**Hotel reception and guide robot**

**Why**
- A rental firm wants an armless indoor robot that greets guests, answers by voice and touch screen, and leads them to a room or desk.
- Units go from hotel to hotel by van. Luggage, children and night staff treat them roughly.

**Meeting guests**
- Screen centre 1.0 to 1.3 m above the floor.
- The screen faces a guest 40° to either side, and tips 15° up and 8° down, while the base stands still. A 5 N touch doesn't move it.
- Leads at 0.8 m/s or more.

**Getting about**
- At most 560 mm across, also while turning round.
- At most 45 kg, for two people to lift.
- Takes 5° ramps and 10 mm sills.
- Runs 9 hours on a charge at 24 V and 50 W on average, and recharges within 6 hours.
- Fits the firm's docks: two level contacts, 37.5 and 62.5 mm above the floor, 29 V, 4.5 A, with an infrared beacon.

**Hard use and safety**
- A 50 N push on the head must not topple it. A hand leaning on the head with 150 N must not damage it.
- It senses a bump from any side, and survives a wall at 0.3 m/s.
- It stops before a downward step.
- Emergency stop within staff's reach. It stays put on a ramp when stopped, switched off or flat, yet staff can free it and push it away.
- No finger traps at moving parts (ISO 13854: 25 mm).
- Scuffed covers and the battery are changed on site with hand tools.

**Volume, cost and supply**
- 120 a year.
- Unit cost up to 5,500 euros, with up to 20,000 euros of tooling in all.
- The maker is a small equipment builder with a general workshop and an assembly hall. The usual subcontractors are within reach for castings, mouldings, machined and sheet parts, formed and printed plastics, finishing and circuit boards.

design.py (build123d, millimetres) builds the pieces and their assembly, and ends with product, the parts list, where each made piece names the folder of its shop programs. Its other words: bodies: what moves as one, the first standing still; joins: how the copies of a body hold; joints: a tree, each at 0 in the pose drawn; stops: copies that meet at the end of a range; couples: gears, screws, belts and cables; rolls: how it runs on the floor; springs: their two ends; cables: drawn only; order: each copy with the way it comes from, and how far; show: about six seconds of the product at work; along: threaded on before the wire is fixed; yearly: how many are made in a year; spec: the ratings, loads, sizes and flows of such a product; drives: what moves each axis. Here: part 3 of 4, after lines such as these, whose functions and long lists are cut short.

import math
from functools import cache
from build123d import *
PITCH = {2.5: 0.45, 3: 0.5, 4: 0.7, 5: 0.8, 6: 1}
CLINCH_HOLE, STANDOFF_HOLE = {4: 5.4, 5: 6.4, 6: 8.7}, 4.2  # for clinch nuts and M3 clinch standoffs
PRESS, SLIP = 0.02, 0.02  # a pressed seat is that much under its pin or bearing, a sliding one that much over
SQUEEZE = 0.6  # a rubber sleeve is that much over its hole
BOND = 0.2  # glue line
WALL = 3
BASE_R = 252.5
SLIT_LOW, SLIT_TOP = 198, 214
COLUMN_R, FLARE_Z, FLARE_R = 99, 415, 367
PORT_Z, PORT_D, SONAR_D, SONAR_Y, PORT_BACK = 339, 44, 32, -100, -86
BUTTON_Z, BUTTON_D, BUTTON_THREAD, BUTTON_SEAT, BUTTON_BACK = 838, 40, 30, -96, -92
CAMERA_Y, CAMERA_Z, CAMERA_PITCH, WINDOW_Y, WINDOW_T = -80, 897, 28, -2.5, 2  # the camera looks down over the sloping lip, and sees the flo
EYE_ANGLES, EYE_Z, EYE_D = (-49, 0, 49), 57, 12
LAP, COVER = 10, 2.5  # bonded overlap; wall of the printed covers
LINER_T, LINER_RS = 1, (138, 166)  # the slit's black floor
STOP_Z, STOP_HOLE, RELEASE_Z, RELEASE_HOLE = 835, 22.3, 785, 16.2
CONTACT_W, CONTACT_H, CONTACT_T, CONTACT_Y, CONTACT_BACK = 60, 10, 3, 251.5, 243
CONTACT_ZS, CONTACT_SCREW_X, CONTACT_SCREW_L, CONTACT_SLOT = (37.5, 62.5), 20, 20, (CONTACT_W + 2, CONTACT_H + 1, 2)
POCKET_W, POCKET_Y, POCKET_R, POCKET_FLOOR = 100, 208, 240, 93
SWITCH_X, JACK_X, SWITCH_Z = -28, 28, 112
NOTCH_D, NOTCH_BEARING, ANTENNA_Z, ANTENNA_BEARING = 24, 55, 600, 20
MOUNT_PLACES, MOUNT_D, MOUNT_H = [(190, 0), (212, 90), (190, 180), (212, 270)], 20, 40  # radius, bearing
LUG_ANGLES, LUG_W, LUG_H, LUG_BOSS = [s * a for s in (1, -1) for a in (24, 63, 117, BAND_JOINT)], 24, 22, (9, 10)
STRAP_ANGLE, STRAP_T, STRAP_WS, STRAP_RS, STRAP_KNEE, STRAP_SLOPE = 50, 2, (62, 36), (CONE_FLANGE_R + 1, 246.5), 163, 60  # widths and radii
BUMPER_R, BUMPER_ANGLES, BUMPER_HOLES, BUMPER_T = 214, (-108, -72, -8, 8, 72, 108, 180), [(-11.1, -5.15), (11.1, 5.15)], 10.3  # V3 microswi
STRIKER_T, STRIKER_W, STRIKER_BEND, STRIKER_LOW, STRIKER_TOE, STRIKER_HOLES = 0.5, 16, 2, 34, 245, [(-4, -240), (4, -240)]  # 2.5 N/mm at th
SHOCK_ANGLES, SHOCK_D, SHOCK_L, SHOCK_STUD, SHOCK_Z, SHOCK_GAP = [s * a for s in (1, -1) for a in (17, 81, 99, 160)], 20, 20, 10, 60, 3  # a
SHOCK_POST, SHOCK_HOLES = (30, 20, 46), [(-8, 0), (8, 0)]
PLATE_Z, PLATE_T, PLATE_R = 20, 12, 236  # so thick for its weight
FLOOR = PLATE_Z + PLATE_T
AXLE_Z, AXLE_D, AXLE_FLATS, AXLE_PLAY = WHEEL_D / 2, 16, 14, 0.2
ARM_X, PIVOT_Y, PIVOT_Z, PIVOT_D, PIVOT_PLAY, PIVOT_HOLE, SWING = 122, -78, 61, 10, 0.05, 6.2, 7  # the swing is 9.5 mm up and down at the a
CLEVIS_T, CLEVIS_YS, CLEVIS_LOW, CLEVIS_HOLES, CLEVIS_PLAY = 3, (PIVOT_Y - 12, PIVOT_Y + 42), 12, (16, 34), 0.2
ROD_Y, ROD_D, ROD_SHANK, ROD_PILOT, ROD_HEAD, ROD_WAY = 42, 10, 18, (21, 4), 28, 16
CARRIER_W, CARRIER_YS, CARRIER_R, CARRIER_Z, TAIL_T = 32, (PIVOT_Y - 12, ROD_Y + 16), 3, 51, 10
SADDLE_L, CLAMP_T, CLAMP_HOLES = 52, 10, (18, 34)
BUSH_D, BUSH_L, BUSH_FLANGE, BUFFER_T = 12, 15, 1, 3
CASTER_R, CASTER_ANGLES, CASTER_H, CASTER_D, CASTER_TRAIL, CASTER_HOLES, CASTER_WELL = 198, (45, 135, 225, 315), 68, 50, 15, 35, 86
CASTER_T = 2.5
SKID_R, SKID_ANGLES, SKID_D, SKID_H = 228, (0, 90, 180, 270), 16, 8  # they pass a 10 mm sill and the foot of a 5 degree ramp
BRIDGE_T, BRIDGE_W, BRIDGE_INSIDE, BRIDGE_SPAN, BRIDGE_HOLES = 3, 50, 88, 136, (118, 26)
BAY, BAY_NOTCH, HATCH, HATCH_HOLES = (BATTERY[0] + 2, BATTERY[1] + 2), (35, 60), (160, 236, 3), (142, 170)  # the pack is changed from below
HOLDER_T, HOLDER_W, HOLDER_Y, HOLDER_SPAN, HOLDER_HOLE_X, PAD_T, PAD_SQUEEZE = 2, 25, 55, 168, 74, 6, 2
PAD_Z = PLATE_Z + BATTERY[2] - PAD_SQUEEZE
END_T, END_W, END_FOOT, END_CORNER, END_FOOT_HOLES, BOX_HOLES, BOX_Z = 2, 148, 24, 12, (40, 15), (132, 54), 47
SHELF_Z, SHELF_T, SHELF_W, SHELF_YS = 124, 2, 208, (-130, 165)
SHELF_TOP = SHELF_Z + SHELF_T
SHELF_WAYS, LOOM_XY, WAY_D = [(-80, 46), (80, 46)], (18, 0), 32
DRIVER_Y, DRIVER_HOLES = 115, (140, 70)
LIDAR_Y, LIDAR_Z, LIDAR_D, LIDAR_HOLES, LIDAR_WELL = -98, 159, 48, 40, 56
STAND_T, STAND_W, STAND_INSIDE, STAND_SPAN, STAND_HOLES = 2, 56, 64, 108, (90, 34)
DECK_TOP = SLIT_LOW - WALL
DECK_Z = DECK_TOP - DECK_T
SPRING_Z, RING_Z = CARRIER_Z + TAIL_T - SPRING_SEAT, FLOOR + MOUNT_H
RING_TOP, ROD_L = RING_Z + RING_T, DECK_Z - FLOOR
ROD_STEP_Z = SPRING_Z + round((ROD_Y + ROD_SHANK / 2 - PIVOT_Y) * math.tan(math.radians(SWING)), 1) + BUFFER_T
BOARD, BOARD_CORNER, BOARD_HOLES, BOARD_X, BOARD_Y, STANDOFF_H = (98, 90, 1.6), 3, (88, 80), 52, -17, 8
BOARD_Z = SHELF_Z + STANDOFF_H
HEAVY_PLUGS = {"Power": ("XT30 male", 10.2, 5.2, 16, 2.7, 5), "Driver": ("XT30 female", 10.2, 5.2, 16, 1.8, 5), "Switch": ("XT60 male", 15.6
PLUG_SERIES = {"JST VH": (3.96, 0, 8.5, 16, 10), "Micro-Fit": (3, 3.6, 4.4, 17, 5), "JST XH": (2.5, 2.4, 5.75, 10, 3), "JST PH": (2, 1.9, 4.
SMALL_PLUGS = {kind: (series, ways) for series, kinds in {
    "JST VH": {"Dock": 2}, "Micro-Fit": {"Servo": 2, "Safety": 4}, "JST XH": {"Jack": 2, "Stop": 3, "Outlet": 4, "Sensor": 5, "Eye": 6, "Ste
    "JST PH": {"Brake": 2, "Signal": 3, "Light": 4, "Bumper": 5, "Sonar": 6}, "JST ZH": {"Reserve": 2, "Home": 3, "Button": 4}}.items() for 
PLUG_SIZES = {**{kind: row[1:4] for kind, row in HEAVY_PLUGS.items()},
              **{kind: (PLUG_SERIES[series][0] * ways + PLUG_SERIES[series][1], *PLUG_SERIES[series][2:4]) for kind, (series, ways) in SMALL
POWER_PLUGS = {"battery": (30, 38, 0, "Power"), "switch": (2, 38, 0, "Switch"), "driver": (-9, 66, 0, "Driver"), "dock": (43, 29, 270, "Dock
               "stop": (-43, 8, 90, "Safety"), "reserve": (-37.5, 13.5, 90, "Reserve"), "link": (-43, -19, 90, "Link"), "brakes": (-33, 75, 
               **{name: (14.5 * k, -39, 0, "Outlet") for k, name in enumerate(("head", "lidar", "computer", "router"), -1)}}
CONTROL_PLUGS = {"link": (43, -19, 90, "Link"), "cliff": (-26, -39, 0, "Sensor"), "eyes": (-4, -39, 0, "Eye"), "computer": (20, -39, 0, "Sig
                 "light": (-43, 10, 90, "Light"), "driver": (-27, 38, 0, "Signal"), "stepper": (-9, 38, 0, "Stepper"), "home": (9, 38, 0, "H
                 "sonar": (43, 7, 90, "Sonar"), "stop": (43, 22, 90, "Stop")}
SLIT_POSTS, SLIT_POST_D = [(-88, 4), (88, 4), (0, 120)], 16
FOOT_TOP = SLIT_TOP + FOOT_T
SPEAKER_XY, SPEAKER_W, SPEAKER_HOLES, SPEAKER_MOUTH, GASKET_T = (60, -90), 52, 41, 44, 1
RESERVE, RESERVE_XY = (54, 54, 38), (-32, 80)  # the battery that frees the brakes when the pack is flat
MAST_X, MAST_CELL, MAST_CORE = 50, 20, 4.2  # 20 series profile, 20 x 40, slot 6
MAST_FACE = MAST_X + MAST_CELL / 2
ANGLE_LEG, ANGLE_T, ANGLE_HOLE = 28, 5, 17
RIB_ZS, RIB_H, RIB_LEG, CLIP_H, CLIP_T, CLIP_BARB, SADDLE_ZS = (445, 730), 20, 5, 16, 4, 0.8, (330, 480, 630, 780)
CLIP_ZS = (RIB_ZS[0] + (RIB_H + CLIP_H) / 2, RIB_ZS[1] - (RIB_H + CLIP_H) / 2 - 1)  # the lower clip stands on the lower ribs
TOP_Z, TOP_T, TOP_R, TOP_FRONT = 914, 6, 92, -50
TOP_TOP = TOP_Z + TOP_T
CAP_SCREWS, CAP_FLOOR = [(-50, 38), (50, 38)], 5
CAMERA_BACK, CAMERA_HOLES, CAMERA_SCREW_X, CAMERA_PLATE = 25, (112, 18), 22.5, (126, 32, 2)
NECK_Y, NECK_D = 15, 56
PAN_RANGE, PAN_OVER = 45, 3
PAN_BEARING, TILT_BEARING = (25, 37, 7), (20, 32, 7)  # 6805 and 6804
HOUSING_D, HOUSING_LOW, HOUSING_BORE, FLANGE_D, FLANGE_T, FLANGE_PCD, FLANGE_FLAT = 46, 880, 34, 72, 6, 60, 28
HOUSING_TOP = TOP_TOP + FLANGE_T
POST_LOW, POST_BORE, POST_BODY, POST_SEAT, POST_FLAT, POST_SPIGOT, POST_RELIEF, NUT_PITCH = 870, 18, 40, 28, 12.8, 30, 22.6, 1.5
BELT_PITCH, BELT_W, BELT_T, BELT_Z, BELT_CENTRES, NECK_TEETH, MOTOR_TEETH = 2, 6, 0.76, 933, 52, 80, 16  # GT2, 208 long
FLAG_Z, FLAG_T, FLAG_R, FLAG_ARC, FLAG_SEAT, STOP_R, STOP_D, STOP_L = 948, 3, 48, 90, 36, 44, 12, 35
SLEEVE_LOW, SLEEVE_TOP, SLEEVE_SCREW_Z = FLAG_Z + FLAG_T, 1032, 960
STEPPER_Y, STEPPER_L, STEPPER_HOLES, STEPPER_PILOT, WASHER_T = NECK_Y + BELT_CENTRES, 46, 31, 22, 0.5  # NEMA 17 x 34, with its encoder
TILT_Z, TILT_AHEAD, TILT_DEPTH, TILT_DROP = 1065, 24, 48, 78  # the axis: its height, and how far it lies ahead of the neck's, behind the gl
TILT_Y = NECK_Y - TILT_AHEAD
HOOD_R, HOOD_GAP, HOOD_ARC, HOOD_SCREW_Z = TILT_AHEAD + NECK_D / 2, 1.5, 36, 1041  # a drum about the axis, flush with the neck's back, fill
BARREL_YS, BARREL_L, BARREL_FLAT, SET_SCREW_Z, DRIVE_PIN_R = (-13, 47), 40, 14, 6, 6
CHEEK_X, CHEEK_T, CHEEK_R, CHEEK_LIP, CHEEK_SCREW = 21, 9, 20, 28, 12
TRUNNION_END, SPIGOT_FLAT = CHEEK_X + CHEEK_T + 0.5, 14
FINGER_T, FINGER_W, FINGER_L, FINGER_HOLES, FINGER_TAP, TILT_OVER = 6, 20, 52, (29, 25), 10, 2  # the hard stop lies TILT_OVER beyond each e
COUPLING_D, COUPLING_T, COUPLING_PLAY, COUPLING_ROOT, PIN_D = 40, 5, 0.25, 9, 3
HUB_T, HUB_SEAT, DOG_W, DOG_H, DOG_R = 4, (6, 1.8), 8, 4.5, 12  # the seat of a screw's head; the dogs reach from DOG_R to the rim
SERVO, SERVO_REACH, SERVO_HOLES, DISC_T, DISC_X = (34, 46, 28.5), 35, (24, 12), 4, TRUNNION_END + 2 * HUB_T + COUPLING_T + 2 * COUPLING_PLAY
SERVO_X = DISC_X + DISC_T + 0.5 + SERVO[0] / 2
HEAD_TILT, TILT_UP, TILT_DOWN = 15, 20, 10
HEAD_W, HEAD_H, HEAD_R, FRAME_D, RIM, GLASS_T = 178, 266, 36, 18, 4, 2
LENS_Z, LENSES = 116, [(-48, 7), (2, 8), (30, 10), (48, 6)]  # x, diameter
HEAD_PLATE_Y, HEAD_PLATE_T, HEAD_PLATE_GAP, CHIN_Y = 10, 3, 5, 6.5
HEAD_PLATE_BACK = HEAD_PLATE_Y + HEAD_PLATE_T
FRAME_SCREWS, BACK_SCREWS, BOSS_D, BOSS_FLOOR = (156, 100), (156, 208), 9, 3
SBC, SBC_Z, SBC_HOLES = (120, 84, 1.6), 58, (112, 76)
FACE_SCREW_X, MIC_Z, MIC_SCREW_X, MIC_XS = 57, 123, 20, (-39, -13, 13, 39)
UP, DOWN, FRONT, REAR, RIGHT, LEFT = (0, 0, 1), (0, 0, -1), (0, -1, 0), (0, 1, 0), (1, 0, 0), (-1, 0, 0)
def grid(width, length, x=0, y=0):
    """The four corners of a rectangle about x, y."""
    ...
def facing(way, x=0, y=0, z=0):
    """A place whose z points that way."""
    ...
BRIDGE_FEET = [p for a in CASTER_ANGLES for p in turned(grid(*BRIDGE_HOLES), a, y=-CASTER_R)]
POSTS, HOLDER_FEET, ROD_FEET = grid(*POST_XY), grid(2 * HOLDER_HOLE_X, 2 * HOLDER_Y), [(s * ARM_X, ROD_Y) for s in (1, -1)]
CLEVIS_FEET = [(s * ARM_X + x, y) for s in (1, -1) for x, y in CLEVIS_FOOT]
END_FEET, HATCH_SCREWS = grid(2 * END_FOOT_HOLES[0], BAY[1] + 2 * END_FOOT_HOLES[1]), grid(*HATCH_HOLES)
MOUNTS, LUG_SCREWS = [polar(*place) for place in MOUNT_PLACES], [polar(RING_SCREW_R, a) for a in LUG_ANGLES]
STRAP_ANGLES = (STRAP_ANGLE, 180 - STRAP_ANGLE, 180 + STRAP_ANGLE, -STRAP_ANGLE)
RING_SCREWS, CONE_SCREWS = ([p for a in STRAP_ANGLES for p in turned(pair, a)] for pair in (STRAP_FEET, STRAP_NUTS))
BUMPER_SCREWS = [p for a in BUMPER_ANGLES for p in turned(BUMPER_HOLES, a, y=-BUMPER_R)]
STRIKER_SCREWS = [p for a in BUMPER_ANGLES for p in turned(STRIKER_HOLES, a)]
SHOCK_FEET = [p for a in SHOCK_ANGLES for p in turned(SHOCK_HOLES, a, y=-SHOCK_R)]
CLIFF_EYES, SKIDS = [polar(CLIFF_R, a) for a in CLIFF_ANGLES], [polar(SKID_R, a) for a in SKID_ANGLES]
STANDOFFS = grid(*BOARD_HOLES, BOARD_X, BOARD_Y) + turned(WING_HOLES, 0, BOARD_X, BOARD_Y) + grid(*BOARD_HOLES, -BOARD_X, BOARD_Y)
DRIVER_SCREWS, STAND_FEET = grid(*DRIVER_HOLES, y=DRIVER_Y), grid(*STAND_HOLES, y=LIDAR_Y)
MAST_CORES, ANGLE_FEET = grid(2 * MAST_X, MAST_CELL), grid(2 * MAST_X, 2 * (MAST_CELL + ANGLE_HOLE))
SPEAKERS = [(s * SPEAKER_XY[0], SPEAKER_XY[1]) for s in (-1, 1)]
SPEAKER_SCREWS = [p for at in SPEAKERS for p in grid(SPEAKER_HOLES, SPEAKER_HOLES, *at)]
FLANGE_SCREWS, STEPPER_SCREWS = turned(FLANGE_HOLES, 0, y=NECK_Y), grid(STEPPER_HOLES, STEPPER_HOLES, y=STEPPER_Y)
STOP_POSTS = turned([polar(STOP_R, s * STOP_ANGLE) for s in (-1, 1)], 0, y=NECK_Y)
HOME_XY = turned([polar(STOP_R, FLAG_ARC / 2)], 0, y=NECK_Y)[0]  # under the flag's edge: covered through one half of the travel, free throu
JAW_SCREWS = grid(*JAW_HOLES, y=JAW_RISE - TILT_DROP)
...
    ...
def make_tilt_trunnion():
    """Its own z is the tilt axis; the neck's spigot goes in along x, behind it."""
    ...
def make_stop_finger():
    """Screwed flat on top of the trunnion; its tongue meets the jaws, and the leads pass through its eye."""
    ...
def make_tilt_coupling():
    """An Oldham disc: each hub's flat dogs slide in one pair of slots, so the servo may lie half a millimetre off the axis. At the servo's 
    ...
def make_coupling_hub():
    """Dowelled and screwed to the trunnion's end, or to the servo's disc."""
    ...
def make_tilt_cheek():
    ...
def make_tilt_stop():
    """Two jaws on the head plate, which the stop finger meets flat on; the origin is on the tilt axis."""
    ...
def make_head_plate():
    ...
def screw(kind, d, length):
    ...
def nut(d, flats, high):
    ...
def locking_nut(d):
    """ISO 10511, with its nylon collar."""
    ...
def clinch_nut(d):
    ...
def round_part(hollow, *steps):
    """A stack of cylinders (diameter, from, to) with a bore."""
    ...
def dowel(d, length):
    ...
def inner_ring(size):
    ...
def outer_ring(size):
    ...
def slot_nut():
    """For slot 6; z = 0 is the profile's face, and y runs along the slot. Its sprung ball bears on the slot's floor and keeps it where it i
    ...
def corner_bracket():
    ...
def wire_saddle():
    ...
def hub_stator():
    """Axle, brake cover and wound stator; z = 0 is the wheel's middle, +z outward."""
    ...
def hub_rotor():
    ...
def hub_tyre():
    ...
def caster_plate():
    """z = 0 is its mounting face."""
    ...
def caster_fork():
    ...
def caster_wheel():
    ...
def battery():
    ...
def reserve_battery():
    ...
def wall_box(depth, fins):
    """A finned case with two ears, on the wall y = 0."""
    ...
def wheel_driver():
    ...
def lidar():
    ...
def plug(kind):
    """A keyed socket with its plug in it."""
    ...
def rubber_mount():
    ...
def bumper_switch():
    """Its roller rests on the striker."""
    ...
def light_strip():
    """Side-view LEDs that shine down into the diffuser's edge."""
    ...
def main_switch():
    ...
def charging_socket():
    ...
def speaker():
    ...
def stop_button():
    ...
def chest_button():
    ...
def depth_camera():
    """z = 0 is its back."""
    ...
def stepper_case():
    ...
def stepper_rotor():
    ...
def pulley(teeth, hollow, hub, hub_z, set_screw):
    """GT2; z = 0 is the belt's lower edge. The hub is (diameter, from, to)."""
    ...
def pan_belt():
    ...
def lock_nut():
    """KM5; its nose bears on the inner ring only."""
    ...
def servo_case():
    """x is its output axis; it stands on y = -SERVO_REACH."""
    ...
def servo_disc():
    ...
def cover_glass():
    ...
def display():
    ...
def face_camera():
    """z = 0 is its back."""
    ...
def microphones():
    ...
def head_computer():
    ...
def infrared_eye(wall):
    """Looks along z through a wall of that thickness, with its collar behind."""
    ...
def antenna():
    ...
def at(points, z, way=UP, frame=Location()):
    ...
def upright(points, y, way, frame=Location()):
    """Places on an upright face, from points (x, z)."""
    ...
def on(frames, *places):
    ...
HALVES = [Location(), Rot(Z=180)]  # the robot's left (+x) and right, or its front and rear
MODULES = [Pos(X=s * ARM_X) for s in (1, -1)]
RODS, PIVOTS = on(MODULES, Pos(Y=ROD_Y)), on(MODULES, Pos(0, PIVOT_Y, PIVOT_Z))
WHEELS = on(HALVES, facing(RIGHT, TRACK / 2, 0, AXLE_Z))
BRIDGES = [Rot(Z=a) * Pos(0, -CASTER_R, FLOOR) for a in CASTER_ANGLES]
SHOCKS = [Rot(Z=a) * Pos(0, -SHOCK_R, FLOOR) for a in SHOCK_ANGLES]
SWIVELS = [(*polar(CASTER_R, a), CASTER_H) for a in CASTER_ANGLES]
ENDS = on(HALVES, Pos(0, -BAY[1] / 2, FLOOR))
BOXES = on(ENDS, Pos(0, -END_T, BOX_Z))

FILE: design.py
BOARDS = {"Power": (Pos(BOARD_X, BOARD_Y, BOARD_Z), POWER_PLUGS), "Control": (Pos(-BOARD_X, BOARD_Y, BOARD_Z), CONTROL_PLUGS)}
PLUGS = {kind: [(board, place * Pos(x, y, BOARD[2]) * Rot(Z=turn)) for board, (place, table) in BOARDS.items() for x, y, turn, its in table.values() if its == kind] for kind in PLUG_SIZES}
CONTACT_SCREWS = [(s * CONTACT_SCREW_X, z) for z in CONTACT_ZS for s in (-1, 1)]
POCKET_FACE = POCKET_Y + COVER
ANGLES = on(HALVES, Pos(-MAST_X, -MAST_CELL, FOOT_TOP), Pos(MAST_X, -MAST_CELL, FOOT_TOP))
RIBS = on(HALVES, *[Pos(Z=z) for z in RIB_ZS])
RIB_SEATS = on(RIBS, facing(LEFT, -MAST_FACE, -MAST_CELL / 2), facing(RIGHT, MAST_FACE, -MAST_CELL / 2))
ANGLE_SEATS = on(ANGLES, facing(FRONT, z=ANGLE_HOLE))
PAN = Pos(Y=NECK_Y)
PAN_RINGS = [PAN * Pos(Z=z) for z in (HOUSING_LOW, HOUSING_TOP - PAN_BEARING[2])]
KNUCKLE = Pos(0, TILT_Y, TILT_Z)
TRUNNION, TILT = KNUCKLE * Rot(Y=90), KNUCKLE * Rot(X=-HEAD_TILT)
HUBS = [TRUNNION * Pos(Z=TRUNNION_END), TRUNNION * Pos(Z=DISC_X) * Rot(X=180) * Rot(Z=90)]
HEAD = TILT * Pos(0, -TILT_DEPTH, TILT_DROP)
CHEEKS = [TILT * Pos(X=s * CHEEK_X) * Rot(Y=s * 90) for s in (-1, 1)]
SBC_Y = HEAD_PLATE_Y + STANDOFF_H
NECK_HUB, MOTOR_HUB = (40, BELT_W + 1.5, FLAG_Z - BELT_Z), (14, -9, -1.5)
NECK_HUB_Z, MOTOR_HUB_Z = 11.2, -5
ANTENNAS = [Rot(Z=180 + s * ANTENNA_BEARING) * facing(REAR, y=WALL + BOND - COLUMN_R, z=ANTENNA_Z) for s in (-1, 1)]

# Screws in metal threads go in with medium thread locker, but for those of the covers.
STANDARDS = {"cap": "ISO4762 M", "button": "ISO7380 M", "sunk": "ISO10642 M", "set": "ISO4026 M", "tapping": "TAPPING "}

SCREWS = {
    "Pivot screw": ("button", 6, 12, on(PIVOTS, *[facing(way, way[0] * (CLEVIS_INSIDE / 2 + CLEVIS_T)) for way in (LEFT, RIGHT)])),
    "Rod screw": ("button", 5, 20, on(RODS, facing(DOWN, z=PLATE_Z), facing(UP, z=DECK_TOP))),
    "Clamp screw": ("cap", 6, 25, on(MODULES, *at(grid(*CLAMP_HOLES), AXLE_Z + AXLE_FLATS / 2 + CLAMP_T))),
    "Module screw": ("button", 5, 20, at(CLEVIS_FEET, PLATE_Z, DOWN)),
    "Post screw": ("button", 6, 25, at(POSTS, PLATE_Z, DOWN)),
    "Buffer screw": ("button", 6, 25, at(SHOCK_FEET, PLATE_Z, DOWN)),
    "End screw": ("button", 5, 8, at(END_FEET, FLOOR + END_T)),
    "Box screw": ("button", 4, 6, on(BOXES, *upright(grid(*BOX_HOLES), -2, FRONT))),
    "Strap screw": ("button", 5, 8, at(HOLDER_FEET, FLOOR + HOLDER_T)),
    "Hatch screw": ("button", 5, 10, at(HATCH_SCREWS, PLATE_Z - HATCH[2], DOWN)),
    "Caster screw": ("button", 5, 14, on(BRIDGES, *at(grid(CASTER_HOLES, CASTER_HOLES), CASTER_H - FLOOR + BRIDGE_T))),
    "Bridge screw": ("button", 5, 10, at(BRIDGE_FEET, FLOOR + BRIDGE_T)),
    "Driver screw": ("button", 4, 8, at(DRIVER_SCREWS, SHELF_TOP + 3)),
    "Board screw": ("button", 3, 6, at(STANDOFFS, BOARD_Z + BOARD[2])),
    "Lidar screw": ("button", 3, 6, at(grid(LIDAR_HOLES, LIDAR_HOLES, y=LIDAR_Y), LIDAR_Z - STAND_T, DOWN)),
    "Stand screw": ("button", 4, 6, at(STAND_FEET, SHELF_TOP + STAND_T)),
    "Lug screw": ("tapping", 2.9, 9.5, at(LUG_SCREWS, RING_TOP)),
    "Mount screw": ("button", 6, 10, at(MOUNTS, RING_TOP)),
    "Ring screw": ("button", 3, 6, at(RING_SCREWS, RING_TOP + STRAP_T)),
    "Striker screw": ("button", 3, 4, at(STRIKER_SCREWS, RING_Z - STRIKER_T, DOWN)),
    "Contact screw": ("sunk", 3, CONTACT_SCREW_L, upright(CONTACT_SCREWS, CONTACT_Y + CONTACT_T, REAR)),
    "Switch screw": ("cap", 3, 16, at(BUMPER_SCREWS, FLOOR + BUMPER_T)),
    "Deck screw": ("button", 6, 16, at(POSTS, DECK_TOP)),
    "Cone screw": ("button", 4, 10, at(CONE_SCREWS, SLIT_LOW + LINER_T)),
    "Foot screw": ("sunk", 5, 20, at(MAST_CORES, SLIT_TOP, DOWN)),
    "Angle screw": ("button", 5, 10, at(ANGLE_FEET, FOOT_TOP + ANGLE_T) + on(ANGLE_SEATS, Pos(Z=ANGLE_T))),
    "Speaker screw": ("button", 3, 8, at(SPEAKER_SCREWS, FOOT_TOP + 0.75 * GASKET_T + 2.5)),
    "Column bolt": ("cap", 6, 35, at(SLIT_POSTS, FOOT_TOP)),
    "Top screw": ("cap", 5, 20, at(MAST_CORES, TOP_TOP)),
    "Flange screw": ("button", 5, 12, at(FLANGE_SCREWS, HOUSING_TOP)),
    "Stop screw": ("cap", 5, 40, at(STOP_POSTS, TOP_TOP + STOP_L)),
    "Stepper screw": ("button", 3, 10, at(STEPPER_SCREWS, TOP_TOP + WASHER_T)),
    "Neck pulley screw": ("set", 4, 8, [PAN * facing(REAR, y=POST_FLAT + 8, z=BELT_Z + NECK_HUB_Z)]),
    "Motor pulley screw": ("set", 3, 5, [facing(REAR, y=STEPPER_Y + 2 + 5, z=BELT_Z + MOTOR_HUB_Z)]),
    "Sleeve screw": ("button", 3, 12, [PAN * facing(REAR, y=NECK_D / 2 - 3, z=SLEEVE_SCREW_Z)]),
    "Hood screw": ("button", 3, 12, [PAN * facing(REAR, y=NECK_D / 2 - 3, z=HOOD_SCREW_Z)]),
    "Cap screw": ("cap", 4, 10, at(CAP_SCREWS, TOP_TOP + CAP_FLOOR)),
    "Trunnion screw": ("set", 6, 8, upright([(0, TILT_Z + s * SET_SCREW_Z) for s in (-1, 1)], SPIGOT_FLAT + 8, REAR, PAN)),
    "Finger screw": ("button", 4, 14, at(grid(*FINGER_HOLES), TILT_Z + BARREL_FLAT + FINGER_T, UP, PAN)),
    "Hub screw": ("button", 3, 8, at(HUB_SCREWS, HUB_T - HUB_SEAT[1], UP, HUBS[0])),
    "Disc screw": ("button", 3, 6, at(HUB_SCREWS, HUB_T - HUB_SEAT[1], UP, HUBS[1])),
    "Cheek screw": ("button", 4, 10, upright(CHEEK_SCREWS, HEAD_PLATE_Y, FRONT, HEAD)),
    "Jaw screw": ("tapping", 2.9, 9.5, upright(JAW_SCREWS, HEAD_PLATE_Y, FRONT, HEAD)),
    "Servo screw": ("cap", 2.5, 6, upright(SERVO_SCREWS, HEAD_PLATE_Y, FRONT, HEAD)),
    "Computer screw": ("button", 3, 6, upright(SBC_SCREWS, SBC_Y + SBC[2], REAR, HEAD)),
    "Face screw": ("button", 2.5, 6, upright(FACE_SCREWS, HEAD_PLATE_BACK, REAR, HEAD)),
    "Microphone screw": ("button", 2.5, 6, upright(MIC_SCREWS, HEAD_PLATE_BACK + 3, REAR, HEAD)),
    "Frame screw": ("button", 3, 8, upright(grid(*FRAME_SCREWS), HEAD_PLATE_BACK, REAR, HEAD)),
    "Back screw": ("cap", 3, 10, upright(grid(*BACK_SCREWS), HEAD_PLATE_BACK + BOSS_FLOOR, REAR, HEAD)),
    "Camera screw": ("button", 3, 6, upright([(s * CAMERA_SCREW_X, 0) for s in (-1, 1)], CAMERA_BACK + CAMERA_PLATE[2], REAR, CAMERA)),
    "Chest screw": ("tapping", 2.9, 9.5, upright(grid(*CAMERA_HOLES), CAMERA_BACK + CAMERA_PLATE[2], REAR, CAMERA)),
    "Rib screw": ("button", 5, 10, on(RIB_SEATS, Pos(Z=RIB_LEG))),
}


def screws(name):
    *size, places = SCREWS[name]
    return [place * screw(*size) for place in places]


if __name__ == "__main__":
    assembly = Compound(children=[
        Pos(Z=PLATE_Z) * make_bottom_plate(),  # Bottom plate-1
        *[p * make_pivot_bracket() for p in on(MODULES, Pos(Z=FLOOR))],  # Pivot bracket
        *[p * clinch_nut(5) for p in at(CLEVIS_FEET, FLOOR + CLEVIS_T)],  # Bracket nut
        *[p * make_pivot_pin() for p in on(PIVOTS, facing(RIGHT, -CLEVIS_INSIDE / 2))],  # Pivot pin
        *[p * make_guide_rod() for p in on(RODS, Pos(Z=FLOOR))],  # Guide rod
        *[p * round_part(0.97 * ROD_D, (ROD_SHANK, 0, BUFFER_T)) for p in on(RODS, Pos(Z=FLOOR), Pos(Z=ROD_STEP_Z - BUFFER_T))],  # Buffer
        *[p * make_wheel_spring() for p in on(RODS, Pos(Z=SPRING_Z))],  # Wheel spring
        *[p * make_wheel_carrier() for p in on(MODULES, Pos(Z=CARRIER_Z))],  # Wheel carrier
        *[p * round_part(PIVOT_D + 0.02, (18, 0, BUSH_FLANGE), (BUSH_D + 2 * PRESS, BUSH_FLANGE - BUSH_L, 0)) for p in on(PIVOTS, facing(LEFT, -CARRIER_W / 2), facing(RIGHT, CARRIER_W / 2))],  # Bush
        *[p * make_axle_clamp() for p in on(MODULES, Pos(Z=AXLE_Z + AXLE_FLATS / 2))],  # Axle clamp
        *[p * hub_stator() for p in WHEELS],  # Hub stator
        *[p * hub_rotor() for p in WHEELS],  # Hub rotor
        *[p * hub_tyre() for p in WHEELS],  # Tyre
        *[p * make_caster_bridge() for p in BRIDGES],  # Caster bridge
        *[p * caster_plate() for p in on(BRIDGES, Pos(Z=CASTER_H - FLOOR))],  # Caster plate
        *[Pos(p) * caster_fork() for p in SWIVELS],  # Caster fork
        *[facing(RIGHT, x, y + CASTER_TRAIL, CASTER_D / 2) * caster_wheel() for x, y, _ in SWIVELS],  # Caster wheel
        *[p * locking_nut(5) for p in on(BRIDGES, *at(grid(CASTER_HOLES, CASTER_HOLES), CASTER_H - FLOOR - CASTER_T, DOWN))],  # Caster nut
        *[p * round_part(0, (6, -PLATE_T, 0), (SKID_D, 0, SKID_H)) for p in at(SKIDS, PLATE_Z, DOWN)],  # Skid
        *[p * make_end_bracket() for p in ENDS],  # End bracket
        *[p * clinch_nut(4) for p in on(BOXES, *upright(grid(*BOX_HOLES), END_T, REAR)) + at(DRIVER_SCREWS + STAND_FEET, SHELF_Z, DOWN)],  # Sheet nut
        BOXES[0] * wall_box(44, 11),  # Navigation computer-1
        BOXES[1] * wall_box(28, 0),  # Router-1
        Pos(Z=PLATE_Z) * battery(),  # Battery-1
        Pos(Z=PLATE_Z - HATCH[2]) * make_battery_hatch(),  # Battery hatch-1
        *[Pos(0, s * HOLDER_Y, PAD_Z) * make_battery_pad() for s in (-1, 1)],  # Battery pad
        *[Pos(0, s * HOLDER_Y, FLOOR) * make_battery_strap() for s in (-1, 1)],  # Battery strap
        *[p * make_lower_post() for p in at(POSTS, FLOOR)],  # Lower post
        *[p * make_upper_post() for p in at(POSTS, SHELF_TOP)],  # Upper post
        Pos(Z=SHELF_Z) * make_shelf(),  # Shelf-1
        *[p * round_part(3, (STANDOFF_HOLE, 0, STANDOFF_H)) for p in at(STANDOFFS, SHELF_Z) + upright(SBC_SCREWS, HEAD_PLATE_Y, REAR, HEAD)],  # Standoff
        *[p * round_part(WAY_D - 4, (WAY_D + 3, 0, 1.5), (WAY_D + SQUEEZE, -6.5, 0)) for p in at(SHELF_WAYS, SHELF_TOP) + at([LOOM_XY], DECK_TOP) + at([LOOM_XY], FOOT_TOP)],  # Grommet
        Pos(0, DRIVER_Y, SHELF_TOP) * wheel_driver(),  # Wheel driver-1
        BOARDS["Power"][0] * make_power_board(),  # Power board-1
        BOARDS["Control"][0] * make_control_board(),  # Control board-1
        *[p * plug("Power") for _, p in PLUGS["Power"]],  # Power plug
        *[p * plug("Driver") for _, p in PLUGS["Driver"]],  # Driver plug
        *[p * plug("Switch") for _, p in PLUGS["Switch"]],  # Switch plug
        *[p * plug("Stop") for _, p in PLUGS["Stop"]],  # Stop plug
        *[p * plug("Signal") for _, p in PLUGS["Signal"]],  # Signal plug
        *[p * plug("Sensor") for _, p in PLUGS["Sensor"]],  # Sensor plug
        *[p * plug("Eye") for _, p in PLUGS["Eye"]],  # Eye plug
        *[p * plug("Stepper") for _, p in PLUGS["Stepper"]],  # Stepper plug
        *[p * plug("Link") for _, p in PLUGS["Link"]],  # Link plug
        *[p * plug("Dock") for _, p in PLUGS["Dock"]],  # Dock plug
        *[p * plug("Jack") for _, p in PLUGS["Jack"]],  # Jack plug
        *[p * plug("Outlet") for _, p in PLUGS["Outlet"]],  # Outlet plug
        *[p * plug("Servo") for _, p in PLUGS["Servo"]],  # Servo plug
        *[p * plug("Safety") for _, p in PLUGS["Safety"]],  # Safety plug
        *[p * plug("Brake") for _, p in PLUGS["Brake"]],  # Brake plug
        *[p * plug("Light") for _, p in PLUGS["Light"]],  # Light plug
        *[p * plug("Bumper") for _, p in PLUGS["Bumper"]],  # Bumper plug
        *[p * plug("Sonar") for _, p in PLUGS["Sonar"]],  # Sonar plug
        *[p * plug("Home") for _, p in PLUGS["Home"]],  # Home plug
        *[p * plug("Button") for _, p in PLUGS["Button"]],  # Button plug
        *[p * plug("Reserve") for _, p in PLUGS["Reserve"]],  # Reserve plug
        Pos(0, LIDAR_Y, SHELF_TOP) * make_lidar_bracket(),  # Lidar bracket-1
        Pos(0, LIDAR_Y, LIDAR_Z) * lidar(),  # Lidar-1
        *[p * rubber_mount() for p in at(MOUNTS, FLOOR)],  # Rubber mount
        *[Rot(Z=a) * Pos(0, -BUMPER_R, FLOOR) * bumper_switch() for a in BUMPER_ANGLES],  # Bumper switch
        *[Rot(Z=a) * make_switch_striker() for a in BUMPER_ANGLES],  # Switch striker
        *[p * make_buffer_post() for p in SHOCKS],  # Buffer post
        *[p * round_part(0, (6, -SHOCK_STUD, 0), (SHOCK_D, 0, SHOCK_L)) for p in on(SHOCKS, facing(FRONT, y=-SHOCK_POST[1] / 2, z=SHOCK_Z - FLOOR))],  # Bumper buffer
        *[p * round_part(0, (12, -PLATE_T, 0), (16, 0, 5), (12, 5, 24)) for p in at(CLIFF_EYES, FLOOR)],  # Cliff sensor
        Pos() * make_bumper_band(),  # Bumper band-1
        *[Rot(Z=a) * make_band_lug() for a in LUG_ANGLES],  # Band lug
        Pos(Z=RING_Z) * make_bumper_ring(),  # Bumper ring-1
        Pos() * make_light_diffuser(),  # Light diffuser-1
        Pos() * light_strip(),  # Light strip-1
        *[Rot(Z=a) * facing(FRONT, y=-BASE_R, z=EYE_Z) * infrared_eye(WALL) for a in EYE_ANGLES],  # Range eye
        Pos() * make_contact_block(),  # Contact block-1
        *[facing(REAR, 0, CONTACT_Y, z) * make_charging_contact() for z in CONTACT_ZS],  # Charging contact
        *[p * locking_nut(3) for p in upright(CONTACT_SCREWS, CONTACT_BACK, FRONT)],  # Contact nut
        Pos(Z=DECK_Z) * make_deck(),  # Deck-1
        *[p * clinch_nut(6) for p in at(SLIT_POSTS, DECK_Z, DOWN)],  # Deck nut
        Pos() * make_front_cone(),  # Front cone-1
        Rot(Z=180) * make_rear_cone(),  # Rear cone-1
        *[p * make_side_cone() for p in HALVES],  # Side cone
        *[Rot(Z=a) * make_cone_strap() for a in STRAP_ANGLES],  # Cone strap
        *[p * clinch_nut(4) for p in at(CONE_SCREWS, DECK_TOP - STRAP_T, DOWN)],  # Cone nut
        Rot(Z=180) * make_service_pocket(),  # Service pocket-1
        facing(REAR, SWITCH_X, POCKET_FACE, SWITCH_Z) * main_switch(),  # Main switch-1
        facing(REAR, 0, POCKET_FACE, SWITCH_Z) * infrared_eye(COVER),  # Dock receiver-1
        facing(REAR, JACK_X, POCKET_FACE, SWITCH_Z) * charging_socket(),  # Charging socket-1
        facing(FRONT, JACK_X, POCKET_Y, SWITCH_Z) * nut(8, 13, 4),  # Socket nut-1
        *[p * make_slit_post() for p in at(SLIT_POSTS, DECK_TOP)],  # Slit post
        Pos(Z=SLIT_LOW) * make_slit_liner(),  # Slit liner-1
        Pos() * make_slit_filler(),  # Slit filler-1
        Pos(Z=SLIT_TOP) * make_foot_plate(),  # Foot plate-1
        *[Pos(s * MAST_X, 0, FOOT_TOP) * make_mast() for s in (1, -1)],  # Mast
        *[p * corner_bracket() for p in ANGLES],  # Corner bracket
        *[p * slot_nut() for p in ANGLE_SEATS + RIB_SEATS],  # Slot nut
        *[Pos(MAST_X - MAST_CELL / 2, 0, z) * wire_saddle() for z in SADDLE_ZS],  # Wire saddle
        *[p * make_speaker_gasket() for p in at(SPEAKERS, FOOT_TOP)],  # Speaker gasket
        *[p * speaker() for p in at(SPEAKERS, FOOT_TOP + 0.75 * GASKET_T)],  # Speaker
        Pos(*RESERVE_XY, FOOT_TOP) * reserve_battery(),  # Reserve battery-1
        Pos(Z=TOP_Z) * make_top_plate(),  # Top plate-1
        *[p * make_stop_post() for p in at(STOP_POSTS, TOP_TOP)],  # Stop post
        Pos(*HOME_XY, FLAG_Z - 1) * round_part(0, (8, -40, 0)),  # Home sensor-1
        facing(DOWN, *HOME_XY, TOP_Z) * nut(8, 13, 4),  # Sensor nut-1
        PAN * Pos(Z=HOUSING_LOW) * make_pan_housing(),  # Pan housing-1
        *[p * outer_ring(PAN_BEARING) for p in PAN_RINGS],  # Pan outer ring
        *[p * inner_ring(PAN_BEARING) for p in PAN_RINGS],  # Pan inner ring
        PAN * Pos(Z=HOUSING_LOW + PAN_BEARING[2]) * make_pan_spacer(),  # Pan spacer-1
        PAN * Pos(Z=POST_LOW) * make_neck_post(),  # Neck post-1
        PAN * Pos(Z=HOUSING_LOW) * lock_nut(),  # Lock nut-1
        PAN * Pos(Z=FLAG_Z) * make_stop_flag(),  # Stop flag-1
        PAN * Pos(Z=BELT_Z) * pulley(NECK_TEETH, POST_SEAT, NECK_HUB, NECK_HUB_Z, 4),  # Neck pulley-1
        PAN * Pos(Z=BELT_Z) * pan_belt(),  # Pan belt-1
        Pos(0, STEPPER_Y, TOP_Z) * stepper_case(),  # Stepper case-1
        Pos(0, STEPPER_Y, TOP_Z) * stepper_rotor(),  # Stepper rotor-1
        *[p * round_part(3.2, (7, 0, WASHER_T)) for p in at(STEPPER_SCREWS, TOP_TOP)],  # Stepper washer
        Pos(0, STEPPER_Y, BELT_Z) * pulley(MOTOR_TEETH, 5, MOTOR_HUB, MOTOR_HUB_Z, 3),  # Motor pulley-1
        PAN * Pos(Z=SLEEVE_LOW) * make_neck_sleeve(),  # Neck sleeve-1
        Pos() * make_shoulder_cap(),  # Shoulder cap-1
        TRUNNION * make_tilt_trunnion(),  # Tilt trunnion-1
        KNUCKLE * make_neck_hood(),  # Neck hood-1
        *[p * make_coupling_hub() for p in HUBS],  # Coupling hub
        *[p * dowel(PIN_D, DRIVE_PIN_DEPTH + HUB_T) for p in at(HUB_PINS, -DRIVE_PIN_DEPTH, UP, HUBS[0])],  # Drive pin
        HUBS[0] * Pos(Z=HUB_T + COUPLING_PLAY) * make_tilt_coupling(),  # Tilt coupling-1
        *[p * dowel(PIN_D, DISC_T + HUB_T) for p in at(HUB_PINS, -DISC_T, UP, HUBS[1])],  # Disc pin
        PAN * Pos(Z=TILT_Z + BARREL_FLAT) * make_stop_finger(),  # Stop finger-1
        TILT * make_tilt_stop(),  # Tilt stop-1
        *[p * inner_ring(TILT_BEARING) for p in CHEEKS],  # Tilt inner ring
        *[p * outer_ring(TILT_BEARING) for p in CHEEKS],  # Tilt outer ring
        *[p * make_tilt_cheek() for p in CHEEKS],  # Tilt cheek
        TRUNNION * Pos(Z=DISC_X) * servo_disc(),  # Servo disc-1
        TILT * Pos(X=SERVO_X) * servo_case(),  # Servo case-1
        HEAD * facing(FRONT, y=HEAD_PLATE_BACK) * make_head_plate(),  # Head plate-1
        HEAD * facing(REAR, 0, SBC_Y, SBC_Z) * head_computer(),  # Head computer-1
        HEAD * facing(FRONT, 0, HEAD_PLATE_Y, LENS_Z) * face_camera(),  # Face camera-1
        HEAD * facing(REAR, 0, HEAD_PLATE_BACK, MIC_Z) * microphones(),  # Microphones-1
        HEAD * make_head_frame(),  # Head frame-1
        *[p * round_part(3, (4, -4, 0)) for p in upright(HEAD_INSERTS, HEAD_PLATE_Y, REAR, HEAD)],  # Insert
        HEAD * cover_glass(),  # Cover glass-1
        HEAD * display(),  # Display-1
        *[HEAD * facing(way, way[0] * (COVER - HEAD_W / 2), HEAD_PLATE_Y + 1) * antenna() for way in (RIGHT, LEFT)],  # Antenna
        HEAD * make_head_back(),  # Head back-1
        Pos() * make_front_shell(),  # Front shell-1
        Rot(Z=180) * make_rear_shell(),  # Rear shell-1
        *[p * antenna() for p in ANTENNAS],  # Router antenna
        *[p * make_shell_rib() for p in RIBS],  # Shell rib
        *[p * make_side_panel() for p in HALVES],  # Side panel
        *[p * make_panel_clip() for p in on(HALVES, *[Pos(Z=z) for z in CLIP_ZS])],  # Panel clip
        Pos() * make_port_bezel(),  # Port bezel-1
        facing(FRONT, z=PORT_Z) * round_part(0, (SONAR_D + SQUEEZE, -PORT_BACK, -SONAR_Y), (SONAR_D + 6, -PORT_BACK - 10, -PORT_BACK)),  # Sonar-1
        Pos() * make_chest_panel(),  # Chest panel-1

        CAMERA * facing(REAR, y=WINDOW_Y) * make_camera_window(),  # Camera window-1
        CAMERA * facing(FRONT, y=CAMERA_BACK) * depth_camera(),  # Depth camera-1
        CAMERA * facing(REAR, y=CAMERA_BACK) * make_camera_plate(),  # Camera plate-1
        facing(FRONT, 0, BUTTON_SEAT, BUTTON_Z) * chest_button(),  # Chest button-1
        facing(REAR, 0, BUTTON_BACK, BUTTON_Z) * nut(BUTTON_THREAD, 36, 4),  # Button nut-1
        facing(REAR, 0, COLUMN_R, STOP_Z) * stop_button(),  # Stop button-1
        facing(FRONT, 0, math.sqrt((COLUMN_R - WALL) ** 2 - 14 ** 2), STOP_Z) * round_part(22, (28, 0, 6)),  # Stop nut-1
        facing(REAR, 0, COLUMN_R, RELEASE_Z) * round_part(0, (14, -26, -12), (16, -12, 0), (18, 0, 2), (12, 2, 3)),  # Release button-1
        facing(FRONT, 0, math.sqrt((COLUMN_R - WALL) ** 2 - 10 ** 2), RELEASE_Z) * round_part(16, (20, 0, 4)),  # Release nut-1
        *screws("Pivot screw"),  # Pivot screw
        *screws("Rod screw"),  # Rod screw
        *screws("Clamp screw"),  # Clamp screw
        *screws("Module screw"),  # Module screw
        *screws("Post screw"),  # Post screw
        *screws("Buffer screw"),  # Buffer screw
        *screws("End screw"),  # End screw
        *screws("Box screw"),  # Box screw
        *screws("Strap screw"),  # Strap screw
        *screws("Hatch screw"),  # Hatch screw
        *screws("Caster screw"),  # Caster screw
        *screws("Bridge screw"),  # Bridge screw
        *screws("Driver screw"),  # Driver screw
        *screws("Board screw"),  # Board screw
        *screws("Lidar screw"),  # Lidar screw
        *screws("Stand screw"),  # Stand screw
        *screws("Lug screw"),  # Lug screw
        *screws("Mount screw"),  # Mount screw
        *screws("Ring screw"),  # Ring screw
        *screws("Striker screw"),  # Striker screw
        *screws("Contact screw"),  # Contact screw
        *screws("Switch screw"),  # Switch screw
        *screws("Deck screw"),  # Deck screw
        *screws("Cone screw"),  # Cone screw
        *screws("Foot screw"),  # Foot screw
        *screws("Angle screw"),  # Angle screw
        *screws("Speaker screw"),  # Speaker screw
        *screws("Column bolt"),  # Column bolt
        *screws("Top screw"),  # Top screw
        *screws("Flange screw"),  # Flange screw
        *screws("Stop screw"),  # Stop screw
        *screws("Stepper screw"),  # Stepper screw
        *screws("Neck pulley screw"),  # Neck pulley screw
        *screws("Motor pulley screw"),  # Motor pulley screw
        *screws("Sleeve screw"),  # Sleeve screw
        *screws("Hood screw"),  # Hood screw
        *screws("Cap screw"),  # Cap screw
        *screws("Trunnion screw"),  # Trunnion screw
        *screws("Finger screw"),  # Finger screw
        *screws("Hub screw"),  # Hub screw
        *screws("Disc screw"),  # Disc screw
        *screws("Cheek screw"),  # Cheek screw
        *screws("Jaw screw"),  # Jaw screw
        *screws("Servo screw"),  # Servo screw
        *screws("Computer screw"),  # Computer screw
        *screws("Face screw"),  # Face screw
        *screws("Microphone screw"),  # Microphone screw
        *screws("Frame screw"),  # Frame screw
        *screws("Back screw"),  # Back screw
        *screws("Camera screw"),  # Camera screw
        *screws("Chest screw"),  # Chest screw
        *screws("Rib screw"),  # Rib screw
    ])


# ---------------------------------------------------------------- product
SILVER, GRAPHITE, SMOKE = "#d6d4d4 paint", "#58555a paint", "#47454a paint"
STEEL, SHEET, ALLOY, BENDING_ALLOY, NYLON = "mild steel S235", "steel DC01", "aluminium 6061-T6", "aluminium 5052-H32", "PA12"
MADE = {
    (STEEL, "dark grey paint"): ["Bottom plate", "Battery hatch", "Deck", "Foot plate"],
    (STEEL, "black paint"): ["Bumper ring"],
    (STEEL, "zinc steel"): ["Stop finger", "Buffer post"],
    (SHEET, "black paint"): ["Cone strap"],
    (SHEET, "zinc steel"): ["Caster bridge", "Pivot bracket", "Battery strap", "End bracket", "Shelf", "Lidar bracket", "Stop flag"],
    (ALLOY, "aluminium"): ["Wheel carrier", "Axle clamp", "Guide rod", "Lower post", "Upper post", "Pan housing", "Pan spacer", "Neck post", "Tilt trunnion", "Tilt cheek", "Coupling hub"],
    (BENDING_ALLOY, "aluminium"): ["Top plate", "Camera plate", "Head plate"],
    ("aluminium 6063-T6", "aluminium"): ["Mast"],
    ("stainless steel 303", "stainless steel"): ["Pivot pin"],
    ("stainless spring steel 301", "stainless steel"): ["Switch striker"],
    ("acetal (POM)", "white plastic"): ["Tilt coupling"],
    ("free-cutting steel 11SMnPb30", "zinc steel"): ["Slit post", "Stop post"],
    ("spring steel", "spring steel"): ["Wheel spring"],
    ("brass C260", "nickel"): ["Charging contact"],
    ("foam", "black foam"): ["Battery pad", "Speaker gasket"],
    ("FR4", "green plastic"): ["Power board", "Control board"],
    ("ABS", SILVER): ["Front cone", "Rear cone", "Front shell", "Rear shell"],
    ("ABS", GRAPHITE): ["Side cone", "Side panel"],
    ("ABS", "#161618 plastic"): ["Bumper band", "Slit liner"],
    ("PET", "#4a78ff plastic"): ["Light diffuser"],  # tough, since a low obstacle may meet it
    ("acrylic", "#0c0c10 plastic"): ["Camera window"],  # black to the eye, clear to infrared
    (NYLON, GRAPHITE): ["Chest panel", "Shoulder cap", "Neck sleeve", "Neck hood"],
    (NYLON, SMOKE): ["Head frame", "Head back"],
    (NYLON, SILVER): ["Port bezel"],
    (NYLON, "#2a2a2c plastic"): ["Band lug", "Contact block", "Service pocket", "Slit filler", "Shell rib", "Panel clip", "Tilt stop"],
}
SCREWS_IN_VIEW = ("Cone screw", "Cap screw", "Hood screw", "Back screw")
HUB = "brushless hub servo motor 5.5 inch 24 V 150 W, sealed ball bearings, Hall sensors, 4096 count encoder, spring-applied brake 4 N m"
CASTER = "swivel castor 50 mm, ball race, 30 kg"
STEPPER = "stepper motor NEMA 17 x 34, 0.26 N m, 1 A, with magnetic encoder"
SERVO_NAME = "bus servo 12 V, 353:1 metal gears, 4 N m stall, absolute encoder"
TOUCH = "10.1 inch touch display 1200 x 1920 with bonded cover glass, 12 V 4 W"


def bought(name, finish, material, grams, threads=()):
    return {"bought": name, "finish": finish, "material": material, "grams": grams, "threads": list(threads)}


def thread(d, start, way, length, male=False, pitch=None):
    return {"male": male, "d": d, "pitch": pitch or PITCH[d], "from": list(start), "to": list(Vector(start) + Vector(way) * length)}


BOUGHT = {
    "Hub stator": bought(HUB, "steel", "steel", 1650),
    "Hub rotor": bought(HUB, "aluminium", "aluminium", 1100),
    "Tyre": bought(HUB, "black rubber", "polyurethane", 250),
    "Bush": bought("flanged polymer plain bearing 10 x 12 x 15", "#d8c878 plastic", "acetal (POM)", 1),
    "Buffer": bought("rubber buffer ring 10 x 18 x 3", "black rubber", "rubber NBR", 0.7),
    "Caster plate": bought(CASTER, "zinc steel", "steel", 80),
    "Caster fork": bought(CASTER, "zinc steel", "steel", 85),
    "Caster wheel": bought(CASTER, "grey rubber", "polyurethane", 45),
    "Skid": bought(f"polyamide foot {SKID_D} x {SKID_H}, M6 stud", "black plastic", "PA6", 5, [thread(6, (0, 0, 0), DOWN, PLATE_T, True)]),
    "Caster nut": {"bought": "ISO7040 M5"},
    "Battery": bought("lithium-ion battery pack 24 V 24 Ah with protection board and thermistor, 30 A", "#27559c plastic", "ABS", 3500),
    "Reserve battery": bought("lithium primary battery 27 V 1.4 Ah of nine CR123A cells, self-adhesive case", "black plastic", "ABS", 190),
    "Navigation computer": bought("fanless computer 12 V 15 W", "#30343a paint", "aluminium", 700),
    "Router": bought("4G and Wi-Fi router with Ethernet switch 12 V 3 W", "#8a8f96 paint", "aluminium", 300),
    "Wheel driver": bought("dual hub servo driver 24 V, 2 x 15 A, RS485, brake terminals", "#202226 paint", "aluminium", 430),
    **{f"{kind} plug": bought(f"{name} socket and its plug, 30 V {name[2:4]} A peak", "#e8b820 plastic", "PA6", round(length * width / 25)) for kind, (name, length, width, *_) in HEAVY_PLUGS.items()},
    **{f"{kind} plug": bought(f"{series} socket and plug, {ways} ways, {PLUG_SERIES[series][4]} A", "white plastic", "PA6", round(math.prod(PLUG_SIZES[kind]) / 1000, 1)) for kind, (series, ways) in SMALL_PLUGS.items()},
    "Grommet": bought("push-in cable grommet 32 x 28", "black rubber", "TPE", 2),
    "Lidar": bought("2D lidar 270 degrees 20 m, Ethernet, 12 V 3 W", "#0e0e10 plastic", "PC", 130, [thread(3, (x, y, 0), UP, 6) for x, y in grid(LIDAR_HOLES, LIDAR_HOLES)]),
    "Rubber mount": bought("rubber vibration mount 20 x 40, 45 Shore A, M6 stud and M6 hole", "black rubber", "rubber NR", 24, [thread(6, (0, 0, 0), DOWN, PLATE_T, True), thread(6, (0, 0, MOUNT_H), DOWN, 8)]),
    "Bumper switch": bought("microswitch V3 with short roller lever, 24 V 1 A", "black plastic", "PA6", 8),
    "Bumper buffer": bought("polyurethane buffer 20 x 20, 90 Shore A, M6 stud", "black rubber", "polyurethane", 12, [thread(6, (0, 0, 0), DOWN, SHOCK_STUD, True)]),
    "Cliff sensor": bought("optical cliff sensor M12, 12 V 0.2 W", "nickel", "brass", 18, [thread(12, (0, 0, 0), DOWN, PLATE_T, True, 1)]),
    "Range eye": bought("infrared range sensor 12 mm with collar, 5 V 0.1 W", "#050506 plastic", "PC", 3),
    "Dock receiver": bought("infrared receiver for the dock's beacon, 12 mm with collar, 5 V 0.1 W", "#050506 plastic", "PC", 3),
    "Light strip": bought("side-view LED strip, blue, 12 V 5 W, self-adhesive", "#3060ff plastic", "silicone", 25),
    "Main switch": bought("rocker switch 22 x 30, 24 V 30 A", "black plastic", "PA6", 15),
    "Charging socket": {"bought": "JACK 5.5x2.1"},
    "Socket nut": {"bought": "ISO4035 M8x1"},
    "Contact nut": {"bought": "ISO10511 M3"},
    "Sheet nut": {"bought": "CLINCH M4"},
    "Bracket nut": {"bought": "CLINCH M5"},
    "Deck nut": {"bought": "CLINCH M6"},
    "Standoff": {"bought": f"STANDOFF M3x{STANDOFF_H}"},
    "Insert": {"bought": "INSERT M3x4"},
    "Cone nut": {"bought": "CLINCH M4"},
    "Corner bracket": bought("corner bracket 20 x 28 x 28 for slot 6", "aluminium", "aluminium A380", 12),
    "Slot nut": bought("T-slot nut M5 with spring ball for slot 6", "zinc steel", "steel", 3, [thread(5, (0, 0, -0.5), DOWN, 4.1)]),
    "Wire saddle": bought("self-adhesive wire saddle 36 x 32", "white plastic", "PA6", 3),
    "Speaker": bought("speaker 52 mm 4 ohm 10 W", "#202022 paint", "steel", 110),
    "Drive pin": {"bought": f"ISO2338 {PIN_D}x{DRIVE_PIN_DEPTH + HUB_T}"},
    "Disc pin": {"bought": f"ISO2338 {PIN_D}x{DISC_T + HUB_T}"},
    "Home sensor": bought("inductive sensor M8, 12 V 0.1 W", "nickel", "brass", 12, [thread(8, (0, 0, 0), DOWN, 40, True, 1)]),
    "Sensor nut": {"bought": "ISO4035 M8x1"},
    **{f"{joint} {ring} ring": {"bought": name} for joint, name in (("Pan", "BEARING 6805"), ("Tilt", "BEARING 6804")) for ring in ("outer", "inner")},
    "Lock nut": bought("bearing lock nut KM5, M25 x 1.5, self-locking", "steel", "steel", 25, [thread(25, (0, 0, 0), DOWN, 7, pitch=NUT_PITCH)]),
    "Neck pulley": bought("timing pulley GT2 80 teeth, bore 28", "aluminium", "aluminium", 48, [thread(4, (0, NECK_HUB[0] / 2, NECK_HUB_Z), FRONT, 6)]),
    "Motor pulley": bought("timing pulley GT2 16 teeth, bore 5", "aluminium", "aluminium", 4, [thread(3, (0, MOTOR_HUB[0] / 2, MOTOR_HUB_Z), FRONT, 4.5)]),
    "Pan belt": bought("timing belt GT2 208 x 6", "black rubber", "rubber CR", 2),
    "Stepper case": bought(STEPPER, "#303032 paint", "steel", 200, [thread(3, (x, y, 0), DOWN, 4.5) for x, y in grid(STEPPER_HOLES, STEPPER_HOLES)]),
    "Stepper washer": {"bought": "ISO7089 M3"},
    "Stepper rotor": bought(STEPPER, "steel", "steel", 45),
    "Servo case": bought(SERVO_NAME, "#1c1c1e plastic", "aluminium", 76, [thread(2.5, (x, -SERVO_REACH, z), REAR, 4) for x, z in grid(*SERVO_HOLES)]),
    "Servo disc": bought(SERVO_NAME, "aluminium", "aluminium", 6, [thread(3, (x, y, 0), UP, DISC_T) for y, x in HUB_SCREWS]),
    "Head computer": bought("Android board with amplifier and servo port, 12 V 6 W", "#1d6b3a plastic", "FR4", 130),
    "Face camera": bought("face and depth camera module 5 V 1.5 W", "#3a3f4c plastic", "aluminium", 12, [thread(2.5, (s * FACE_SCREW_X, 0, 0), UP, 4.8) for s in (-1, 1)]),
    "Microphones": bought("array of four microphones 5 V 0.2 W", "#1d6b3a plastic", "FR4", 6),
    "Cover glass": bought(TOUCH, "#08080a plastic", "glass", 120),
    "Display": bought(TOUCH, "#1b1c40 plastic", "glass", 230),
    "Antenna": bought("self-adhesive Wi-Fi antenna 45 x 9", "black plastic", "PET", 1),
    "Router antenna": bought("self-adhesive 4G and Wi-Fi antenna 45 x 9", "black plastic", "PET", 1),
    "Sonar": bought("ultrasonic sensor 32 mm in a rubber sleeve, 12 V 0.3 W", "#0a0a0c plastic", "rubber", 25),
    "Depth camera": bought("depth camera 90 x 25 x 25, USB, 5 V 2 W", "aluminium", "aluminium", 72, [thread(3, (s * CAMERA_SCREW_X, 0, 0), UP, 5) for s in (-1, 1)]),
    "Chest button": bought("touch button 30 mm with blue light, 12 V 0.3 W", "#7f9cff plastic", "PC", 30, [thread(BUTTON_THREAD, (0, 0, 0), DOWN, 30, True, 1.5)]),
    "Button nut": bought("panel nut M30 x 1.5", "black plastic", "PA6", 3, [thread(BUTTON_THREAD, (0, 0, 0), UP, 4, pitch=1.5)]),
    "Stop button": bought("emergency stop button 22 mm, latching, two closed contacts, 24 V 2 A", "#c81e1e plastic", "PA6", 45, [thread(22, (0, 0, 0), DOWN, 16, True, 1)]),
    "Stop nut": bought("panel nut M22 x 1", "black plastic", "PA6", 2, [thread(22, (0, 0, 0), UP, 6, pitch=1)]),
    "Release button": bought("push button 16 mm, momentary, 24 V 2 A", "black plastic", "PA6", 10, [thread(16, (0, 0, 0), DOWN, 12, True, 1)]),
    "Release nut": bought("panel nut M16 x 1", "black plastic", "PA6", 1, [thread(16, (0, 0, 0), UP, 4, pitch=1)]),
}


def copies(name, *numbers):
    """Names of those copies; of all, for a screw."""
    return [f"{name}-{n}" for n in numbers or range(1, len(SCREWS[name][3]) + 1)]


def upto(name, last, first=1):
    return copies(name, *range(first, last + 1))


def first(*names):
    return [f"{name}-1" for name in names]


def in_head(x, y, z):
    return tuple((HEAD * Pos(x, y, z)).position)


HEAD_UP, HEAD_REAR = (Vector(way).rotate(Axis.X, -HEAD_TILT) for way in (UP, REAR))
CAMERA_REAR = Vector(REAR).rotate(Axis.X, CAMERA_PITCH)
HANDS = {1: "left", 2: "right"}
SHELF_STANDOFFS, HEAD_STANDOFFS = upto("Standoff", len(STANDOFFS)), upto("Standoff", len(STANDOFFS) + 4, len(STANDOFFS) + 1)
# Band and cone float as one on the rubber mounts, about 2.5 N/mm each: a push from the front works a switch after 2 mm and 25 N, from any side after 2.4 mm at most.
BODIES = {"chassis": ["Bottom plate-1"]}
for n, hand in HANDS.items():
    BODIES[f"{hand} carrier"] = [f"Wheel carrier-{n}", f"Axle clamp-{n}", f"Hub stator-{n}", *upto("Bush", 2 * n, 2 * n - 1), *upto("Clamp screw", 4 * n, 4 * n - 3)]
    BODIES[f"{hand} wheel"] = [f"Hub rotor-{n}", f"Tyre-{n}"]
for n in range(1, 5):
    BODIES[f"fork {n}"], BODIES[f"caster wheel {n}"] = [f"Caster fork-{n}"], [f"Caster wheel-{n}"]
BODIES["pan rotor"] = first("Stepper rotor", "Motor pulley", "Motor pulley screw")
BODIES["neck"] = [*first("Neck post", "Pan spacer", "Lock nut", "Stop flag", "Neck pulley", "Neck pulley screw", "Neck sleeve", "Sleeve screw", "Neck hood", "Hood screw", "Tilt trunnion", "Stop finger", "Tilt coupling", "Servo disc"),
                  *[c for name in ("Pan inner ring", "Tilt inner ring", "Coupling hub", "Drive pin", "Disc pin", "Hub screw", "Disc screw", "Trunnion screw") for c in upto(name, 2)], *copies("Finger screw")]
BODIES["head"] = [*first("Head plate", "Tilt stop", "Servo case", "Head computer", "Face camera", "Microphones", "Head frame", "Cover glass", "Display", "Head back"),
                  *upto("Tilt outer ring", 2), *upto("Tilt cheek", 2), *upto("Antenna", 2), *upto("Insert", 8), *HEAD_STANDOFFS,
                  *[c for name in ("Cheek", "Jaw", "Servo", "Computer", "Face", "Microphone", "Frame", "Back") for c in copies(f"{name} screw")]]


def joined(how, host, guests):
    return [[guest, host, how] for guest in guests]


# Outer rings that slide into their seats, and the pins in the servo's disc and in the hubs, are set with retaining compound.
JOINS = [
    *[j for n in HANDS for j in joined("press", f"Wheel carrier-{n}", upto("Bush", 2 * n, 2 * n - 1))],
    *[j for n in HANDS for j in joined("press", f"Pivot bracket-{n}", upto("Bracket nut", 4 * n, 4 * n - 3))],
    *[j for n in HANDS for j in joined("press", f"Guide rod-{n}", copies("Buffer", 2 * n - 1, 2 * n))],
    *[[f"Battery pad-{n}", f"Battery strap-{n}", "glue"] for n in (1, 2)],
    *[j for n in (1, 2) for j in joined("press", f"End bracket-{n}", upto("Sheet nut", 4 * n, 4 * n - 3))],
    *joined("press", "Shelf-1", SHELF_STANDOFFS + upto("Sheet nut", 16, 9) + upto("Grommet", 2)),
    *joined("press", "Deck-1", upto("Deck nut", 3) + ["Grommet-3"]),
    *joined("press", "Foot plate-1", ["Grommet-4"]),
    ["Reserve battery-1", "Foot plate-1", "glue"],
    *[[f"{kind} plug-{n}", f"{board} board-1", "solder"] for kind in PLUGS for n, (board, _) in enumerate(PLUGS[kind], 1)],
    *joined("glue", "Bumper band-1", upto("Band lug", len(LUG_ANGLES)) + upto("Range eye", 3) + first("Light diffuser", "Light strip", "Contact block")),
    *[j for n in range(1, 5) for j in joined("press", f"Cone strap-{n}", upto("Cone nut", 2 * n, 2 * n - 1))],
    *joined("glue", "Service pocket-1", first("Rear cone", "Dock receiver")),
    *joined("snap", "Service pocket-1", ["Main switch-1"]),
    *joined("glue", "Mast-1", upto("Wire saddle", len(SADDLE_ZS))),
    ["Pan outer ring-2", "Pan housing-1", "press"],
    ["Pan outer ring-1", "Pan housing-1", "glue"],
    *joined("press", "Tilt trunnion-1", upto("Tilt inner ring", 2) + upto("Drive pin", 2)),
    *joined("glue", "Servo disc-1", upto("Disc pin", 2)),
    *[[f"Tilt outer ring-{n}", f"Tilt cheek-{n}", "glue"] for n in (1, 2)],
    *joined("press", "Head plate-1", HEAD_STANDOFFS),
    *joined("press", "Head frame-1", upto("Insert", 8)),
    *joined("glue", "Head frame-1", ["Cover glass-1"] + upto("Antenna", 2)),
    *joined("glue", "Front shell-1", upto("Shell rib", 2) + first("Port bezel", "Chest panel")),
    *joined("glue", "Rear shell-1", copies("Shell rib", 3, 4) + upto("Router antenna", 2)),
    *joined("glue", "Chest panel-1", ["Camera window-1"]),
    *joined("press", "Port bezel-1", ["Sonar-1"]),
    *[j for n in (1, 2) for how, host in (("glue", "Side panel"), ("snap", "Mast")) for j in joined(how, f"{host}-{n}", copies("Panel clip", 2 * n - 1, 2 * n))],
]


def hinge(name, base, moves, point, axis, **more):
    return {"name": name, "type": "hinge", "on": base, "moves": moves, "at": list(point), "axis": list(axis), **more}


JOINTS = [
    *[hinge(f"{hand} suspension", "chassis", f"{hand} carrier", PIVOTS[n - 1].position, RIGHT, range=[-SWING, SWING]) for n, hand in HANDS.items()],
    *[hinge(f"{hand} wheel", f"{hand} carrier", f"{hand} wheel", WHEELS[n - 1].position, RIGHT) for n, hand in HANDS.items()],
    *[hinge(f"swivel {n}", "chassis", f"fork {n}", p, UP) for n, p in enumerate(SWIVELS, 1)],
    *[hinge(f"caster wheel {n}", f"fork {n}", f"caster wheel {n}", (x, y + CASTER_TRAIL, CASTER_D / 2), RIGHT) for n, (x, y, _) in enumerate(SWIVELS, 1)],
    hinge("pan", "chassis", "neck", (0, NECK_Y, HOUSING_TOP), UP, range=[-PAN_RANGE, PAN_RANGE]),
    hinge("pan rotor", "chassis", "pan rotor", (0, STEPPER_Y, TOP_Z), UP),
    hinge("tilt", "neck", "head", KNUCKLE.position, RIGHT, range=[HEAD_TILT - TILT_UP, HEAD_TILT + TILT_DOWN]),
]


def cable(d, *corners, finish="black rubber", body="chassis"):
    """A cable along straight runs, bent at four diameters' radius where there is room."""
    points = [Vector(c) for c in corners]
    legs = [b - a for a, b in zip(points, points[1:])]
    through = [(points[0], legs[0])]
    for k, (before, after) in enumerate(zip(legs, legs[1:])):
        room = min(before.length * (0.5 if k else 1), after.length * (1 if k == len(legs) - 2 else 0.5))
        reach = min(max(4 * d * math.tan(math.radians(before.get_angle(after)) / 2), 2 * d), room)
        through += [(points[k + 1] - before.normalized() * reach, before), (points[k + 1] + after.normalized() * reach, after)]
    through.append((points[-1], legs[-1]))
    kept = [through[0]] + [b for a, b in zip(through, through[1:]) if (b[0] - a[0]).length > 0.5]
    return {"d": d, "finish": finish, "through": [[body, list(p), list(way.normalized())] for p, way in kept]}


def longer(lead, *points):
    """The cable carried on through points (body, place, direction) of moving bodies."""
    return {**lead, "through": lead["through"] + [[body, list(p), list(way)] for body, p, way in points]}


def rise(board, name, z, dx=0, dy=0):
    """The first two corners of a lead that rises from a plug to z."""
    place, table = BOARDS[board]
    x, y, _, kind = table[name]
    x, y, low = (place * Pos(x + dx, y + dy, BOARD[2] + PLUG_SIZES[kind][2])).position
    return (x, y, low), (x, y, z)


def loom(i, j, *heights):
    """Corners on one line of the main loom, which runs up between the masts."""
    return [(LOOM_XY[0] + 7 * i, LOOM_XY[1] + 7 * j, z) for z in heights]


def up_the_neck(d, finish, corners, x, y, end):
    """A cable that goes on through the neck post, where it twists, to an end (point, direction) in the head."""
    lead = cable(d, *corners, (x, NECK_Y + y, POST_LOW - 25), (x, NECK_Y + y, POST_LOW + 5), finish=finish)
    return longer(lead, ("neck", (x, NECK_Y + y, TILT_Z + BARREL_FLAT + FINGER_T + 2), UP), ("head", *end))
